We supply spare parts for a common car with a hydraulic clutch.
We need its slave cylinder: fluid from the pedal pushes out a rod, which moves the clutch's release fork.

1. Volume is 50,000 a year. Packed works cost should stay below 6 euros.
2. It bolts to a flat, upright pad on the bell housing with two M8 bolts, one 52 mm above the other. The rod points forward and level. The pad runs under the whole cylinder and ends 35 mm ahead of the bolts; from there the housing drops away by 10 mm.
3. The fork is a 3 mm plate with a 6 mm hole and 12 mm of free room behind it. From worn to new disc, its near face works between 75 and 102 mm ahead of the bolts. The hole stays within 4 mm of a line midway between the bolts and 15.5 mm off the pad.
4. One pedal stroke delivers 5.2 cm³. It must move the fork at least 16 mm and give at least 1,000 N at 4 MPa, before friction.
5. Working pressure reaches 5 MPa. It must take 10 MPa once, without leaks or lasting deformation.
6. With the pedal up, a push of 8 to 25 N must take up slack in the fork.
7. The pipe is 4.75 mm with a DIN 74234 F flare and an M10 x 1 nut, for an ISO 4038 port. We want 8 mm of full thread. The port must arrive closed.
8. Workshops bleed it from above, with an 8 mm spanner and a 5 mm hose.
9. The fluid is DOT 3 or 4. Expect -30 to 100 °C, mud, road salt and 500,000 pedal strokes.
10. Room is 200 mm along the rod, 90 mm up the pad and 38 mm off it, rod fully out. Mass is at most 0.45 kg.

## Design

## What the pedal and fork fix

Thrust sets a smallest bore and the pedal's 5.2 cm³ sets a largest. I compare the inch sizes that stock reamers and hones cover.

| Bore | Area | Thrust at 4 MPa | Travel from 5.2 cm³ |
| --- | --- | --- | --- |
| 17.46 mm | 239 mm² | 958 N, too weak | 21.7 mm |
| **19.05 mm** | 285 mm² | 1,140 N | 18.2 mm |
| 20.64 mm | 335 mm² | 1,338 N | 15.5 mm, too short |

Only 19.05 mm passes both. The load cases follow:

- Working: 5 MPa × 285 mm² = 1,425 N through piston, rod and fork.
- Proof: 10 MPa, or 2,850 N if the rod holds the piston.
- Lean: the rod measures 85.6 mm from ball centre to fork, so 4 mm of wander plus 1 mm of play in the fork's hole is just under 3.4°.
- Travel: 27 mm, of which 18.2 mm is the pedal stroke and the rest is wear.

## Keeping ports and travel inside the room

| Choice | Alternative | Why it loses |
| --- | --- | --- |
| Ports rise on the upper side, close to the pad's plane | Ports stand straight off the pad | The bleeder with its cap ends 51.3 mm from the bore's axis: 15.5 + 51.3 = 67 mm against 38 |
| Cup seal on the piston | O-ring on the piston | Its constant squeeze drags at rest, where the spring gives only 10 to 20 N |
| Spring in the bore, behind the piston | Spring round the rod, outside | It would stand in mud and salt, and need a seat on the rod |
| Sand-cast iron body | Die-cast aluminium | Its bore needs a hard coating, which costs money against the 6 euro limit, and 0.45 kg doesn't demand the lighter metal |
| No outward stop | Circlip in the mouth | The piston's tail comes within 1.5 mm of the mouth, so the barrel would have to grow |

The bleeder leans 27° back and the inlet 36° forward, which parts the spanner from the pipe. The bleed passage opens 16° from the top of the level bore and 3 mm from its floor, where air gathers.

The piston has 31 mm of travel: 24 mm inward from the delivered position and 7 mm outward. The fork face can thus lie from 73 to 104 mm ahead of the bolts. Fully in, the cup's lip is still 10 mm ahead of the inlet passage, so it never crosses a hole.

## A barrel between pad and pressure

The barrel is 27 mm across, with a 4.0 mm wall, and clears the pad by 2 mm. At 10 MPa the hoop stress at the bore is 10 × (13.5² + 9.525²)/(13.5² − 9.525²) = 30 MPa. The two passages slant and open only 1.2 mm apart, so I allow fourfold beside them: 120 MPa, against some 200 MPa tensile strength for grey iron. The wall is thinner under the boot's groove, 2.2 mm, but the cup stays behind it and no pressure gets there.

A barrel 4 mm larger would touch the pad. It would also add up to π/4 × (31² − 27²) × 74.5 × 0.0072 = 98 g, which breaks the mass limit.

The thrust acts 15.5 mm off the pad: 1,425 × 15.5 = 22 N·m. The foot is 17.9 mm long at the pad, so the bolts hold this on an 8.9 mm lever, about 1.2 kN each. Friction at 0.15 needs another 4.8 kN each. Together that is 6 kN, or 12 kN at proof, against about 16 kN of preload in an M8 of class 8.8.

## Piston, spring and rod in line

The piston runs on two 19 mm lands with 0.05 mm of clearance. Its nose meets the bore's floor and is the inward stop. The nose is 19 mm long, which leaves the spring 19 mm against about 14.3 mm solid (13 thicknesses of 1.1 mm wire).

The spring is 17 mm outside, with 10 active coils and 75 mm free length. Its rate is 81,500 × 1.1⁴/(8 × 15.9³ × 10) = 0.37 N/mm. That gives 10 N with the fork at 102 mm and 20 N at 75 mm.

The rod's 7.8 mm ball sits in a 7.9 mm socket. The close fit spreads the load: with an effective radius of 3.9 × 3.95/0.05 = 308 mm, Hertz gives (6 × 1,425 × 115,000²/(π³ × 308²))^⅓ = 337 MPa, and 337 × 2^⅓ = 425 MPa at proof pressure. The piston's steel starts to yield at about 600 MPa in such a contact. An 8 mm socket would reach 670 MPa at proof and might bed in. The closer fit asks for a closer tolerance on the ball: play may vary from 0.05 to 0.15 mm, where proof gives 555 MPa.

At the fork a 13 mm head pushes the plate, and a 4 mm pin stays in its hole. The pin is 10 mm long and reaches 7 mm behind the plate, where 12 mm is free.

## A boot that lets the rod lean

Four folds take the travel. The root behind the collar can't move with the rod, so it is wider: 15.6 mm inside. With the piston on the floor, that root lies 48 mm from the ball's centre, and the shank is free there up to atan((7.8 − 3.9)/48) = 4.6°. The next root is 12.8 mm inside and follows the rod only in part; if the folds share the movement evenly, it clears the shank up to about 3.9°. The boot breathes through a 1.5 x 0.6 mm groove round its collar bead, on the side facing the gearbox.

## Materials and processes at 50,000 a year

| Piece | Material | Process | What it asks of the shape |
| --- | --- | --- | --- |
| Body | Grey cast iron, zinc plated | Sand cast solid, machined, inlet thread milled, bore honed; bore masked for plating | Parting on the bore's axis, 2 to 3° draft, 3 mm blends, 1.5 mm stock on machined cast faces |
| Piston | Steel 11SMnPb30 | Turned from bar, lands ground, blackened | Lands and groove in one chucking |
| Cup seal | EPDM | Compression moulded | Parting off both sealing edges |
| Spring | Spring steel | Coiled, stress relieved | Closed ends |
| Pushrod | Steel 23MnB4 | Headed, part turned, hardened, zinc plated | Cone between shank and head |
| Boot | EPDM | Injection moulded round a core | Even wall, beads that stretch off the core |

EPDM suits DOT 3 and 4 fluid. Three pieces are bought: an M7 x 1 bleed screw with 8 mm hexagon and 90° cone, its dust cap, and a push-in plug for the inlet. The screw seats directly in the iron, so no insert is needed.

## Order of assembly

1. Wash the body and blow out its passages.
2. Wet the cup with brake fluid and stretch it over the piston's nose, lips toward the nose.
3. Press the spring onto the nose's root and slide both into the bore.
4. Grease the ball and pull the boot's small bead into the rod's groove.
5. Set the rod in the socket and snap the collar onto the body.
6. Fit the bleed screw, test for leaks with air while a fixture holds the rod, then fit the cap and push in the plug.

## Check against the brief

The changes to boot and spring called for under 6 are not yet in the model that follows, and hold up its release.

| Target | Verdict |
| --- | --- |
| 1. Cost below 6 euros | Not costed: casting, machining and bought parts have to be priced before release. Served by the uncoated iron bore, the stock bleed parts and plug, and leaving out a circlip |
| 2. Pad and bolts | Met: 9 mm holes at 52 mm; barrel 2 mm and boot collar 1 mm off the pad |
| 3. Fork at 75 to 102 mm, 4 mm wander | Travel met: 73 to 104 mm. Lean to be tested: about 3.9° estimated at the worst end against 3.4° |
| 4. 16 mm and 1,000 N | Met: 18.2 mm and 1,140 N |
| 5. Working 5 MPa | Body and socket met by calculation: 60 MPa beside the passages, a swing of ±30 MPa where grey iron endures about ±40, and at most 440 MPa at the ball against 600. When the rod leans, the head's rounded edge presses harder on the fork: wear there to be tested |
| 5. Proof 10 MPa | Body met by calculation: 120 MPa beside the passages against 200. Socket not shown if the rod holds the piston: with the most play, 555 MPa comes within a tenth of the 600 where yield starts. Press the loosest pairs at 2,850 N, and narrow the play if they dent. Leakage to be tested |
| 6. Push of 8 to 25 N | Missed by estimate: the spring alone gives 10 to 20 N, but the 8 to 9 N that stretch the boot 7 to 10 mm off the car make it about 1 N/mm. With the pedal up the fork lies between 75 and 102 − 18 = 84 mm, where spring and boot give 20 + 22 = 42 N and 17 + 13 = 30 N, and seal friction takes from both. The boot needs thinner folds and a spring matched to them, to stay within 8 to 25 N over those 9 mm, then a test; the rod will creep further off the car and may need a shipping strap |
| 7. Port, 8 mm of full thread | Met: the thread is 9 mm deep, because the standard seat lies at 10 mm. Tapped, it would be full for only about 7.5 mm, so it is milled, which takes slightly longer: with no tap's lead, 9 mm less 0.75 mm of countersink leaves 8.25 mm full. Plug fitted |
| 8. Bleeding from above | Met: 8 mm hexagon, nipple for a 5 mm hose |
| 9. Fluid, climate, 500,000 strokes | To be tested |
| 10. Room and mass | Met: about 181 x 81 x 33 mm with the rod crept out 10 mm, which is more than the fork allows on the car; 0.40 kg estimated, to be weighed |

Weak spots, of which the first stays open:

- Off the car only the boot holds the rod. The spring stretches it, and the rod may creep out an estimated 7 to 10 mm, further once the folds are thinner. Without boot and fork, the piston can be pushed right out. What is to prevent that, a strap on the rod until fitting or a stop in the mouth, must be settled with the buyer.
- The ears lie below a flat parting, so the mould needs two cores over them.
- The spring grips the piston's nose by only 0.2 mm; the largest coils will merely slip on.

design.py (build123d, millimetres) builds the pieces and their assembly, and ends with product, the parts list, where each made piece names the folder of its shop programs. Its other words: bodies: what moves as one, the first standing still; joins: how the copies of a body hold; joints: a tree, each at 0 in the pose drawn; holds_by: the pair that keeps a setting, or hand, or load; loose: taken away before the rest moves; stops: copies that meet at the end of a range; springs: their two ends; order: each copy with the way it comes from, and how far; show: about six seconds of the product at work; stands: false if it is held, hung or bolted down; mounted: what a wall, door or bench holds; comes_out: pulls right out; part_of: the larger machine; yearly: how many are made in a year; spec: the ratings, loads, sizes and flows of such a product.

FILE: design.py
"""Clutch slave cylinder, 3/4 inch bore, as it is delivered: rod out, inlet plugged."""
from math import cos, radians, sin, tan

from build123d import *


# Body: x along the bore, the origin on its axis between the mounting holes
BARREL_D, BACK_X, MOUTH_X = 27, -53, 30
CROWN, EDGE_ROUND, BLEND = 1.5, 2, 3
BORE_D, BORE_DRILL = 19.05, 18.5
FLOOR_X, BORE_RUNOUT = -46.5, 1.5
LEAD_IN, LEAD_ANGLE = 2, 20  # eases the cup's lip into the bore
SHOULDER_X = 21.5
SPIGOT_D, SPIGOT_CHAMFER, GROOVE_D, GROOVE_W = 25.5, 0.5, 23.5, 4  # the boot's seat
AXIS_HEIGHT = 15.5  # over the mounting face: barrel and boot stand clear of the gearbox
HOLE_SPACING, HOLE_D = 52, 9  # clearance for M8 bolts, ISO 273
EAR_W, EAR_T, EAR_DRAFT = 18.5, 9, 2
CAST_STOCK = 1.5  # on the faces that are machined

# Ports: each axis leaves the bore's axis at X, leans along it and tilts up; FACE lies along that axis
BLEED_X, BLEED_LEAN, BLEED_TILT, BLEED_FACE, BLEED_BOSS_D = -37, -27, 16, 32, 16.5
INLET_X, INLET_LEAN, INLET_TILT, INLET_FACE, INLET_BOSS_D = -44, 36, 18, 33.5, 17.5
BOSS_DRAFT = 3
PITCH, BLEED_M, BLEED_SINK_D = 1, 7, 10
PASSAGE_D, THREAD_WALL = 3, 3.5
BLEED_THREAD, BLEED_DEPTH, BLEED_SEAT = 13.5, 15, 90  # for an M7 x 1 bleed screw with a 90 degree cone
# The inlet is an ISO 4038 port, M10 x 1, for a 4.75 pipe with a DIN 74234 F flare and its tube nut
INLET_M, INLET_SINK_D, INLET_THREAD, INLET_DEPTH, INLET_SEAT = 10, 10.5, 9, 10, 115

# Piston, from the tip of its nose
PISTON_D, PISTON_L, PISTON_CHAMFER = 19, 44, 0.5
NOSE_TIP_D, NOSE_D, NOSE_TAPER, NOSE_L = 11, 15, 17.5, 19  # it leads the cup on, and the spring's end coil grips its root
FLANGE_D, FLANGE_T, FLANGE_ROUND, NECK_D, NECK_W = 17.5, 2, 0.3, 12.5, 5.5  # the flange seats the whole end coil and keeps the cup
LAND_W, WAIST_D, WAIST_RAMP = 5, 18, 1.5
SOCKET_D, SOCKET_MOUTH_D, SOCKET_DEPTH = 7.9, 10, 14  # close round the rod's ball, to spread its load
PUSH_IN, PUSH_OUT = 24, 7  # travel each way from the delivered length
NECK_Z = NOSE_L + FLANGE_T
LAND_Z = NECK_Z + NECK_W
SOCKET_Z = PISTON_L - SOCKET_DEPTH
PISTON_X = FLOOR_X + PUSH_IN

# Cup seal, as moulded: its lips are squeezed between bore and neck
CUP_H, CUP_WEB, CUP_LIP, CUP_LIP_ROOT = 5, 2.2, 0.9, 1.1
CUP_BORE_D, CUP_HEEL_D, CUP_LIP_D = 12.1, 18.8, 20

SPRING_D, SPRING_WIRE, SPRING_COILS, SPRING_FREE = 17, 1.1, 10, 75
SPRING_FITTED = PUSH_IN + NOSE_L

# Pushrod, from its ball end
ROD_L, HEAD_D, HEAD_END, HEAD_ROUND, PIN_D, PIN_ROUND = 99.5, 13, 89.5, 2.5, 4, 0.5
SHANK_D, SHANK_L, TAPER_L, ROD_SWING = 7.8, 67.5, 5, 4
ROD_GROOVE_D, ROD_GROOVE_Z, ROD_GROOVE_W = 10.5, 74.5, 3
ROD_X = PISTON_X + SOCKET_Z

# Boot, from the rim of its collar
COLLAR_D, COLLAR_L = 29, 10
FOLDS, FOLD_PITCH, FIRST_CREST, CREST_D, ROOT_D = 4, 12.2, 18.5, 26, 15
RIDGE_D, RIDGE_ROOT_D = 20.5, 17.5
THROAT_D, THROAT_Z = 17.5, 13.8  # the root behind the collar can't follow the rod's swing, so it is wider
SEAM_H, SEAM_W, SEAM_TURN = 0.2, 0.4, 18  # the mould's parting line
FOLD_WALL = 1.6  # along the radius
BREATHER_W, BREATHER_H = 1.5, 0.6  # a labyrinth groove round the collar's bead, on the side that the gearbox shelters
BEAD_LEAD = 1.5  # the collar's bead climbs the spigot on this cone
BEAD_STRETCH = 1.06  # rubber beads are moulded smaller than their grooves
BOOT_L = ROD_X + ROD_GROOVE_Z + ROD_GROOVE_W - SHOULDER_X

# Bleed screw, a stock M7 x 1 nipple, from its tip
SCREW_L, HEX_AF, HEX_Z, HEX_H, HEX_CHAMFER, HEX_TURN = 34.5, 8, 23.5, 4, 30, 20
TIP_D, PILOT_D, PILOT_L = 1.6, 5.5, 6  # a 90 degree cone
NIPPLE_D, NIPPLE_TIP_D, NIPPLE_NECK_D, NIPPLE_NECK_L, BARB_LAND = 6.4, 4.6, 5, 2.5, 1.5  # for a 5 mm hose
VENT_D, VENT_POINT, CROSS_D, CROSS_Z = 3, 140, 1.5, 3.8
HEX_TOP = HEX_Z + HEX_H

# Bleeder cap, the nipple's stock dust cap, from its rim
CAP_L, CAP_D, CAP_END_D, CAP_RIM_D, CAP_RIM_T = 9, 9.5, 8.5, 11, 1.6

# Shipping plug, a stock push-in plug for M10 x 1, from the underside of its flange
PLUG_D, PLUG_T, PLUG_HOLE_D = 15.5, 1.5, 7.2
PLUG_STEM_D, PLUG_STEM, PLUG_FLOOR = 8.9, 6.5, 1
RIBS, RIB_CIRCLE, RIB_D, RIB_TIP_D, RIB_L = 6, 8.4, 1.2, 0.9, 5  # the thread's 9 mm crests bite into them
TAIL_D, TAIL_TIP_D, TAIL_L, TAIL_OFFSET, TAIL_TURN = 1.4, 1, 11, 5.5, 15

MIN = (Align.CENTER, Align.CENTER, Align.MIN)


def port(x, lean, tilt):
    """A port's frame: z runs out along its axis from the axis of the bore, y is up."""
    way = Vector(sin(radians(lean)), -cos(radians(lean)), 0).rotate(Axis.X, -tilt)
    return Plane((x, 0, 0), x_dir=Vector(0, 0, 1).cross(way), z_dir=way)


def point_height(d, angle):
    """The height of a cone or a drill's point at diameter d."""
    return d / 2 / tan(radians(angle / 2))


def profile(points):
    """An outline through corners (a, b), or (a, b, radius) where they are rounded."""
    with BuildSketch() as outline:
        Polygon(*[p[:2] for p in points], align=None)
        for a, b, radius in (p for p in points if len(p) == 3):
            fillet(outline.vertices().sort_by_distance((a, b, 0))[0], radius)
    return outline.sketch


BLEED, INLET = port(BLEED_X, BLEED_LEAN, BLEED_TILT), port(INLET_X, INLET_LEAN, INLET_TILT)
# The screw's cone lies in its seat
SCREW_S = BLEED_FACE - BLEED_DEPTH - point_height(BLEED_M - PITCH - TIP_D, BLEED_SEAT)


def boss(frame, d, length, nose_round=0):
    """A port's boss above the parting: round on top, with drafted flanks."""
    with BuildPart() as shape:
        with BuildSketch(frame.offset(d / 2)):
            with BuildLine():
                crown = CenterArc((0, 0), d / 2, BOSS_DRAFT, 180 - 2 * BOSS_DRAFT)
                right = PolarLine(crown @ 0, d, BOSS_DRAFT - 90)
                left = PolarLine(crown @ 1, d, -BOSS_DRAFT - 90)
                Line(left @ 1, right @ 1)
            make_face()
        extrude(amount=length - d / 2)
        if nose_round:
            nose = shape.faces().sort_by(Axis(frame.origin, frame.z_dir))[-1]
            fillet(nose.edges().sort_by(Axis.Z)[1:], nose_round)
        split(bisect_by=Plane.XY)
    return shape.part


def casting(inlet_stock=0):
    """The body's cast form, parted on the bore's axis: bosses above, ears below."""
    inlet_length = INLET_FACE + inlet_stock
    with BuildPart() as barrel:
        with BuildSketch():
            add(profile([(BACK_X, 0), (MOUTH_X, 0), (MOUTH_X, BARREL_D / 2), (BACK_X + CROWN, BARREL_D / 2, EDGE_ROUND)]))
        revolve(axis=Axis.X)
    top, bottom = barrel.part.split(Plane.XY, keep=Keep.BOTH)
    bosses = [boss(BLEED, BLEED_BOSS_D, BLEED_FACE, EDGE_ROUND), boss(INLET, INLET_BOSS_D, inlet_length)]
    with BuildPart() as upper:
        add([top, *bosses])
        fillet([e for e in new_edges(top, *bosses, combined=upper.part) if e.center().Z > 0.1], BLEND)
    with BuildPart() as ears:
        with BuildSketch(Plane.XY.offset(EAR_T - AXIS_HEIGHT)):
            SlotCenterToCenter(HOLE_SPACING, EAR_W, rotation=90)
        extrude(amount=-EAR_T - CAST_STOCK, taper=EAR_DRAFT)
    with BuildPart() as whole:
        add([bottom, ears.part])
        fillet(new_edges(bottom, ears.part, combined=whole.part), BLEND)
        for frame, m, length in ((BLEED, BLEED_M, BLEED_FACE), (INLET, INLET_M, inlet_length)):
            with Locations(frame.offset(m)):  # the boss bellies out under its thread
                Cylinder(m / 2 + THREAD_WALL, length - m, align=MIN)
        split(bisect_by=Plane.XY, keep=Keep.BOTTOM)
        add(upper.part)
    return whole.part


def port_hole(face, m, thread, depth, seat, sink_d):
    """Half section of a port: passage, cone seat, tapping drill, thread and countersink."""
    core = m - PITCH
    return profile([(0, 0), (PASSAGE_D / 2, 0), (PASSAGE_D / 2, face - depth - point_height(core - PASSAGE_D, seat)),
                    (core / 2, face - depth), (core / 2, face - thread), (m / 2, face - thread),
                    (m / 2, face - (sink_d - m) / 2), (sink_d / 2, face), (0, face)])


def make_body():
    bore, spigot, groove = BORE_D / 2, SPIGOT_D / 2, GROOVE_D / 2
    groove_end, bore_end = SHOULDER_X + GROOVE_W, FLOOR_X + BORE_RUNOUT
    bleed_hole = port_hole(BLEED_FACE, BLEED_M, BLEED_THREAD, BLEED_DEPTH, BLEED_SEAT, BLEED_SINK_D)
    inlet_hole = port_hole(INLET_FACE, INLET_M, INLET_THREAD, INLET_DEPTH, INLET_SEAT, INLET_SINK_D)
    with BuildPart() as body:
        add(casting())
        split(bisect_by=Plane.XY.offset(-AXIS_HEIGHT))  # mounting face
        with GridLocations(0, HOLE_SPACING, 1, 2):
            Hole(HOLE_D / 2)
        with BuildSketch():  # bore, and the boot's seat
            add(profile([(FLOOR_X, 0), (MOUTH_X, 0), (MOUTH_X, bore + LEAD_IN * tan(radians(LEAD_ANGLE))), (MOUTH_X - LEAD_IN, bore),
                         (bore_end, bore), (bore_end, BORE_DRILL / 2), (FLOOR_X, BORE_DRILL / 2)]))
            add(profile([(SHOULDER_X, BARREL_D), (SHOULDER_X, groove), (groove_end, groove), (groove_end, spigot),
                         (MOUTH_X - SPIGOT_CHAMFER, spigot), (MOUTH_X, spigot - SPIGOT_CHAMFER), (MOUTH_X, BARREL_D)]))
        revolve(axis=Axis.X, mode=Mode.SUBTRACT)
        for frame, hole in ((BLEED, bleed_hole), (INLET, inlet_hole)):
            with BuildSketch(Plane(frame.origin, x_dir=frame.x_dir, z_dir=-frame.y_dir)):
                add(hole)
            revolve(axis=Axis(frame.origin, frame.z_dir), mode=Mode.SUBTRACT)
    return body.part


def make_piston():
    land, waist, centre = PISTON_D / 2, WAIST_D / 2, SOCKET_Z + SOCKET_D / 2
    waist_from, waist_to = LAND_Z + LAND_W, PISTON_L - LAND_W
    with BuildPart() as piston:
        with BuildSketch(Plane.XZ):
            add(profile([(0, 0), (NOSE_TIP_D / 2, 0), (NOSE_D / 2, NOSE_TAPER), (NOSE_D / 2, NOSE_L),
                         (FLANGE_D / 2, NOSE_L, FLANGE_ROUND), (FLANGE_D / 2, NECK_Z), (NECK_D / 2, NECK_Z), (NECK_D / 2, LAND_Z),
                         (land, LAND_Z), (land, waist_from), (waist, waist_from + WAIST_RAMP), (waist, waist_to - WAIST_RAMP),
                         (land, waist_to), (land, PISTON_L - PISTON_CHAMFER), (land - PISTON_CHAMFER, PISTON_L),
                         (SOCKET_MOUTH_D / 2, PISTON_L), (SOCKET_D / 2, centre), (0, centre)]))
        revolve(axis=Axis.Z)
        with Locations((0, 0, centre)):
            Sphere(SOCKET_D / 2, mode=Mode.SUBTRACT)
    return piston.part


def make_cup_seal():
    """Heel at z = 0, lips toward +z."""
    neck, heel, bore, lip = NECK_D / 2, CUP_HEEL_D / 2, CUP_BORE_D / 2, CUP_LIP_D / 2
    with BuildPart() as cup:
        with BuildSketch(Plane.XZ):
            add(profile([(neck, 0), (heel, 0), (heel, CUP_WEB - 0.7), (lip, CUP_H - 0.4), (lip - 0.3, CUP_H), (lip - CUP_LIP, CUP_H),
                         (heel - CUP_LIP_ROOT, CUP_WEB, 0.4), (neck + CUP_LIP_ROOT, CUP_WEB, 0.4), (bore + CUP_LIP, CUP_H),
                         (bore + 0.3, CUP_H), (bore, CUP_H - 0.4)]))
        revolve(axis=Axis.Z)
    return cup.part


def make_spring():
    with BuildPart() as spring:
        Cylinder(SPRING_D / 2, SPRING_FITTED, align=MIN)
        Hole(SPRING_D / 2 - SPRING_WIRE)
    return spring.part


def make_pushrod():
    shank, head, groove, pin = SHANK_D / 2, HEAD_D / 2, ROD_GROOVE_D / 2, PIN_D / 2
    groove_end = ROD_GROOVE_Z + ROD_GROOVE_W
    with BuildPart() as rod:
        with BuildSketch(Plane.XZ):
            add(profile([(0, shank), (shank, shank), (shank, SHANK_L), (head, SHANK_L + TAPER_L),
                         (head, ROD_GROOVE_Z), (groove, ROD_GROOVE_Z), (groove, groove_end), (head, groove_end),
                         (head, HEAD_END, HEAD_ROUND), (pin, HEAD_END, PIN_ROUND), (pin, ROD_L, PIN_ROUND), (0, ROD_L)]))
        revolve(axis=Axis.Z)
        with Locations((0, 0, shank)):
            Sphere(shank)
    return rod.part


def folds(inset, crest_round, root_round):
    """Corners (r, z, radius) of the bellows from its first crest to its last root, inset along the radius."""
    corners = []
    for k in range(FOLDS):
        z = FIRST_CREST + k * FOLD_PITCH
        root_d, root_z = (ROOT_D, z + FOLD_PITCH / 2) if k < FOLDS - 1 else (RIDGE_ROOT_D, BOOT_L - ROD_GROOVE_W - 1)
        corners += [(CREST_D / 2 - inset, z, crest_round), (root_d / 2 - inset, root_z, root_round)]
    return corners


def boot_room(past):
    """The room inside the boot, drawn on past both its beads."""
    collar_bead, rod_bead, bead_z = GROOVE_D / 2 / BEAD_STRETCH, ROD_GROOVE_D / 2 / BEAD_STRETCH, BOOT_L - ROD_GROOVE_W
    under_bead, over_spigot, end_wall = GROOVE_D / 2 + BREATHER_H, SPIGOT_D / 2 + BREATHER_H, MOUTH_X - SHOULDER_X + BREATHER_H
    with BuildPart() as room:
        with BuildSketch(Plane.YZ):
            add(profile([(0, -past), (collar_bead + BEAD_LEAD, -past), (collar_bead + BEAD_LEAD, 0), (collar_bead, BEAD_LEAD),
                         (collar_bead, GROOVE_W), (SPIGOT_D / 2, GROOVE_W), (SPIGOT_D / 2, end_wall),
                         (THROAT_D / 2 - FOLD_WALL, THROAT_Z - 0.1, 1.5),
                         *folds(FOLD_WALL, 0.5, 1.5), (RIDGE_ROOT_D / 2 - FOLD_WALL, bead_z), (rod_bead, bead_z),
                         (rod_bead, BOOT_L + past), (0, BOOT_L + past)]))
        revolve(axis=Axis.Z)
        with BuildSketch(Plane.XZ):  # breather: along the spigot, under the bead and out past the shoulder
            add(profile([(0, -past), (COLLAR_D / 2 + 1, -past), (COLLAR_D / 2 + 1, BREATHER_H), (under_bead, BREATHER_H),
                         (under_bead, GROOVE_W - BREATHER_H), (over_spigot, GROOVE_W - BREATHER_H), (over_spigot, end_wall), (0, end_wall)]))
        extrude(amount=BREATHER_W / 2, both=True)
    return room.part


def make_boot():
    outside = profile([(0, 0), (COLLAR_D / 2, 0, 0.5), (COLLAR_D / 2, COLLAR_L, 1.2), (THROAT_D / 2, THROAT_Z, 0.6),
                       *folds(0, 1.2, 0.6), (RIDGE_D / 2, BOOT_L - 1.5, 1), (RIDGE_ROOT_D / 2 - 1, BOOT_L, 1), (0, BOOT_L)])
    with BuildPart() as boot:
        with BuildSketch(Plane.YZ):
            add(outside)
        revolve(axis=Axis.Z)
        with BuildSketch(Plane.XZ):  # seam
            add(outside)
            mirror(about=Plane.YZ)
            offset(amount=SEAM_H)
        extrude(amount=SEAM_W / 2, both=True)
        add(boot_room(past=1), mode=Mode.SUBTRACT)
    return boot.part


def make_bleed_screw():
    thread, pilot, vent, neck, barb = BLEED_M / 2, PILOT_D / 2, VENT_D / 2, NIPPLE_NECK_D / 2, NIPPLE_D / 2
    washer_face, rise, barb_z = HEX_AF / 2 - 0.1, tan(radians(HEX_CHAMFER)), HEX_TOP + NIPPLE_NECK_L
    with BuildPart() as screw:
        with BuildSketch():
            RegularPolygon(HEX_AF / 2, 6, major_radius=False)
        extrude(amount=SCREW_L)
        with BuildSketch(Plane.XZ):
            add(profile([(0, 0), (TIP_D / 2, 0), (pilot, pilot - TIP_D / 2), (pilot, PILOT_L), (thread, PILOT_L + thread - pilot), (thread, HEX_Z),
                         (washer_face, HEX_Z), (washer_face + 1, HEX_Z + rise), (washer_face + 1, HEX_TOP - rise), (washer_face, HEX_TOP),
                         (neck, HEX_TOP), (neck, barb_z), (barb, barb_z), (barb, barb_z + BARB_LAND), (NIPPLE_TIP_D / 2, SCREW_L),
                         (vent, SCREW_L), (vent, CROSS_Z), (0, CROSS_Z - point_height(VENT_D, VENT_POINT))]))
        revolve(axis=Axis.Z, mode=Mode.INTERSECT)
        with Locations((0, 0, CROSS_Z)):
            Cylinder(CROSS_D / 2, BLEED_M, rotation=(90, 0, 0), align=MIN, mode=Mode.SUBTRACT)
    return screw.part


def make_bleeder_cap():
    bead, barb, depth = NIPPLE_NECK_D / 2 / BEAD_STRETCH, NIPPLE_D / 2, SCREW_L - HEX_TOP + 0.2
    with BuildPart() as cap:
        with BuildSketch(Plane.XZ):
            add(profile([(bead, 0), (CAP_RIM_D / 2, 0, 0.5), (CAP_RIM_D / 2, CAP_RIM_T, 0.5), (CAP_D / 2, CAP_RIM_T),
                         (CAP_END_D / 2, CAP_L, 1.5), (0, CAP_L), (0, depth), (barb - 0.5, depth, 0.5),
                         (barb, NIPPLE_NECK_L + BARB_LAND), (barb, NIPPLE_NECK_L), (bead, NIPPLE_NECK_L - 0.3)]))
        revolve(axis=Axis.Z)
    return cap.part


def make_shipping_plug():
    stem, hole, floor = PLUG_STEM_D / 2, PLUG_HOLE_D / 2, PLUG_FLOOR - PLUG_STEM
    with BuildPart() as plug:
        with BuildSketch(Plane.XZ):
            add(profile([(0, -PLUG_STEM), (stem - 0.1, -PLUG_STEM, 0.5), (stem, 0),
                         (PLUG_D / 2, 0), (PLUG_D / 2, PLUG_T, 0.4), (hole, PLUG_T), (hole - 0.2, floor, 0.5), (0, floor)]))
        revolve(axis=Axis.Z)
        with Locations((0, 0, -RIB_L)), PolarLocations(RIB_CIRCLE / 2, RIBS):
            Cone(RIB_TIP_D / 2, RIB_D / 2, RIB_L, align=MIN)
        with Locations((0, TAIL_OFFSET, PLUG_T)):
            Cone(TAIL_D / 2, TAIL_TIP_D / 2, TAIL_L, align=MIN)
    return plug.part


HOME = Pos(0, 0, AXIS_HEIGHT)


def on_axis(x, turn=90):
    """The place of a round piece on the bore's axis, its z toward the rod's tip (turn = -90: away from it)."""
    return HOME * Location((x, 0, 0), (0, turn, 0))


def on_port(frame, s):
    return HOME * frame.offset(s).location


def at(place):
    return list(place.position)


if __name__ == "__main__":
    assembly = Compound(children=[
        HOME * make_body(),  # Body-1
        on_axis(FLOOR_X) * make_spring(),  # Spring-1
        on_axis(PISTON_X) * make_piston(),  # Piston-1
        on_axis(PISTON_X + LAND_Z, -90) * make_cup_seal(),  # Cup seal-1
        on_axis(ROD_X) * make_pushrod(),  # Pushrod-1
        on_axis(SHOULDER_X) * Rot(0, 0, SEAM_TURN) * make_boot(),  # Boot-1
        on_port(BLEED, SCREW_S) * Rot(0, 0, HEX_TURN) * make_bleed_screw(),  # Bleed screw-1
        on_port(BLEED, SCREW_S + HEX_TOP) * make_bleeder_cap(),  # Bleeder cap-1
        on_port(INLET, INLET_FACE) * Rot(0, 0, TAIL_TURN) * make_shipping_plug(),  # Shipping plug-1
    ])

BLEED_WAY, INLET_WAY = list(BLEED.z_dir), list(INLET.z_dir)

product = {
    "name": "Clutch slave cylinder",
    "yearly": 50000,
    "part_of": "car's hydraulic clutch",
    "stands": False,
    "mounted": ["Body-1"],

    "pieces": {
        "Body": {"folder": "body", "material": "cast iron", "finish": "zinc steel",
                 "threads": [{"male": False, "d": m, "pitch": PITCH, "from": list(frame.offset(face).origin), "to": list(frame.offset(face - length).origin)}
                             for frame, m, face, length in ((BLEED, BLEED_M, BLEED_FACE, BLEED_THREAD), (INLET, INLET_M, INLET_FACE, INLET_THREAD))]},
        "Piston": {"folder": "piston", "material": "free-cutting steel 11SMnPb30", "finish": "blackened steel"},
        "Cup seal": {"folder": "cup_seal", "material": "rubber EPDM", "finish": "black rubber"},
        "Spring": {"folder": "spring", "material": "spring steel", "finish": "steel"},
        "Pushrod": {"folder": "pushrod", "material": "bolt steel 23MnB4", "finish": "zinc steel"},
        "Boot": {"folder": "boot", "material": "rubber EPDM", "finish": "black rubber"},
        "Bleed screw": {"bought": "brake bleed screw M7 x 1 x 34.5, 8 AF, 90 degree cone, zinc plated", "material": "steel", "finish": "zinc steel",
                        "threads": [{"male": True, "d": BLEED_M, "pitch": PITCH, "from": [0, 0, PILOT_L], "to": [0, 0, HEX_Z - 1.5 * PITCH]}]},
        "Bleeder cap": {"bought": "EPDM dust cap for an M7 bleed screw", "material": "rubber EPDM", "finish": "black rubber"},
        "Shipping plug": {"bought": "LDPE push-in protective plug with pull tail for an M10 x 1 port", "material": "LDPE", "finish": "#d0283c plastic"},
    },
    "bodies": {"body": ["Body-1"], "piston": ["Piston-1", "Cup seal-1"], "rod": ["Pushrod-1"], "bleeder": ["Bleed screw-1"],
               "cap": ["Bleeder cap-1"], "plug": ["Shipping plug-1"]},
    "joins": [["Cup seal-1", "Piston-1", "snap"], ["Boot-1", "Body-1", "snap"]],
    "joints": [
        # Fluid drives the piston out and the clutch fork drives it back. There is no outward stop: the range ends where the
        # master cylinder's stroke does, and without fork and boot the piston can be pushed right out
        {"name": "stroke", "type": "slide", "on": "body", "moves": "piston", "at": at(on_axis(PISTON_X + LAND_Z)), "axis": [1, 0, 0],
         "range": [-PUSH_IN, PUSH_OUT], "holds_by": "load"},
        # The socket is open: off the car the boot keeps the rod in it, on the car the fork and the spring do
        {"name": "swing", "type": "ball", "on": "piston", "moves": "rod", "at": at(on_axis(ROD_X + SHANK_D / 2)), "axis": [1, 0, 0],
         "range": [-ROD_SWING, ROD_SWING], "holds_by": ["Boot-1", "Pushrod-1"]},
        {"name": "bleed", "type": "screw", "on": "body", "moves": "bleeder", "at": at(on_port(BLEED, BLEED_FACE)), "axis": BLEED_WAY,
         "pitch": PITCH, "range": [0, 12 * 360], "comes_out": True},
        {"name": "uncap", "type": "slide", "on": "bleeder", "moves": "cap", "at": at(on_port(BLEED, SCREW_S + SCREW_L)), "axis": BLEED_WAY,
         "range": [0, 15], "loose": True},
        # The plug's ribs grip the thread's crests, which are not drawn; it is pulled out and thrown away at fitting
        {"name": "unplug", "type": "slide", "on": "body", "moves": "plug", "at": at(on_port(INLET, INLET_FACE)), "axis": INLET_WAY,
         "range": [0, 15], "loose": True},
    ],
    "stops": [{"joint": "stroke", "at": -PUSH_IN, "between": ["Piston-1", "Body-1"]},
              {"joint": "bleed", "at": 0, "between": ["Bleed screw-1", "Body-1"]}],
    "springs": [{"copy": "Spring-1", "from": ["body", at(on_axis(FLOOR_X))], "to": ["piston", at(on_axis(FLOOR_X + SPRING_FITTED))]},
                # The boot is a rubber bellows that folds and stretches between its two beads
                {"copy": "Boot-1", "from": ["body", at(on_axis(MOUTH_X))], "to": ["rod", at(on_axis(SHOULDER_X + BOOT_L))]}],
    "order": [
        {"put": ["Body-1"]},
        {"group": "piston", "steps": [{"put": ["Piston-1"]}, {"put": ["Cup seal-1"], "from": [-1, 0, 0], "travel": 30},
                                      {"put": ["Spring-1"], "from": [-1, 0, 0], "travel": 50}]},
        {"put": ["@piston"], "from": [1, 0, 0], "travel": 110},
        {"group": "rod", "steps": [{"put": ["Pushrod-1"]}, {"put": ["Boot-1"], "from": [1, 0, 0], "travel": 90}]},
        {"put": ["@rod"], "from": [1, 0, 0], "travel": 130},
        {"put": ["Bleed screw-1"], "from": BLEED_WAY, "travel": 22},
        {"put": ["Bleeder cap-1"], "from": BLEED_WAY, "travel": 35},
        {"put": ["Shipping plug-1"], "from": INLET_WAY, "travel": 25},
    ],
    "show": [
        {"move": {"unplug": 15, "uncap": 15}, "seconds": 0.6},
        {"move": {"stroke": -18}, "seconds": 0.8},  # the fork sets the rod back
        {"move": {"bleed": 360}, "seconds": 0.7},
        {"move": {"bleed": 0}, "seconds": 0.7},
        {"move": {"uncap": 0}, "seconds": 0.4},
        {"move": {"stroke": 0, "swing.tilt": 2}, "seconds": 0.9},  # pedal down
        {"move": {"stroke": -18, "swing.tilt": 0}, "seconds": 0.9},  # pedal up
        {"move": {"stroke": 0}, "seconds": 0.9},
    ],
    "spec": {
        "grams": 400,
        "mates": [["Body-1", "M10x1"], ["Body-1", "holes 52"]],
        "work": [{"drive": "stroke", "by": "fluid", "out": "stroke", "travel": 25, "newtons": 1140}],
        "loads": [{"in": "Body-1", "bar": 100}, {"joint": "bleed", "newton_metres": 9},
                  {"on": "Pushrod-1", "newtons": 1425, "way": [-1, 0, 0], "at": at(on_axis(ROD_X + HEAD_END))}],
        "flows": [{"of": "brake fluid", "bar": 50, "in": at(on_port(INLET, INLET_FACE - INLET_THREAD)),
                   "out": at(on_port(BLEED, SCREW_S + SCREW_L - 2)), "open": {"bleed": 360}, "shut": {"bleed": 0}, "bore": 1.5}],
    },
}
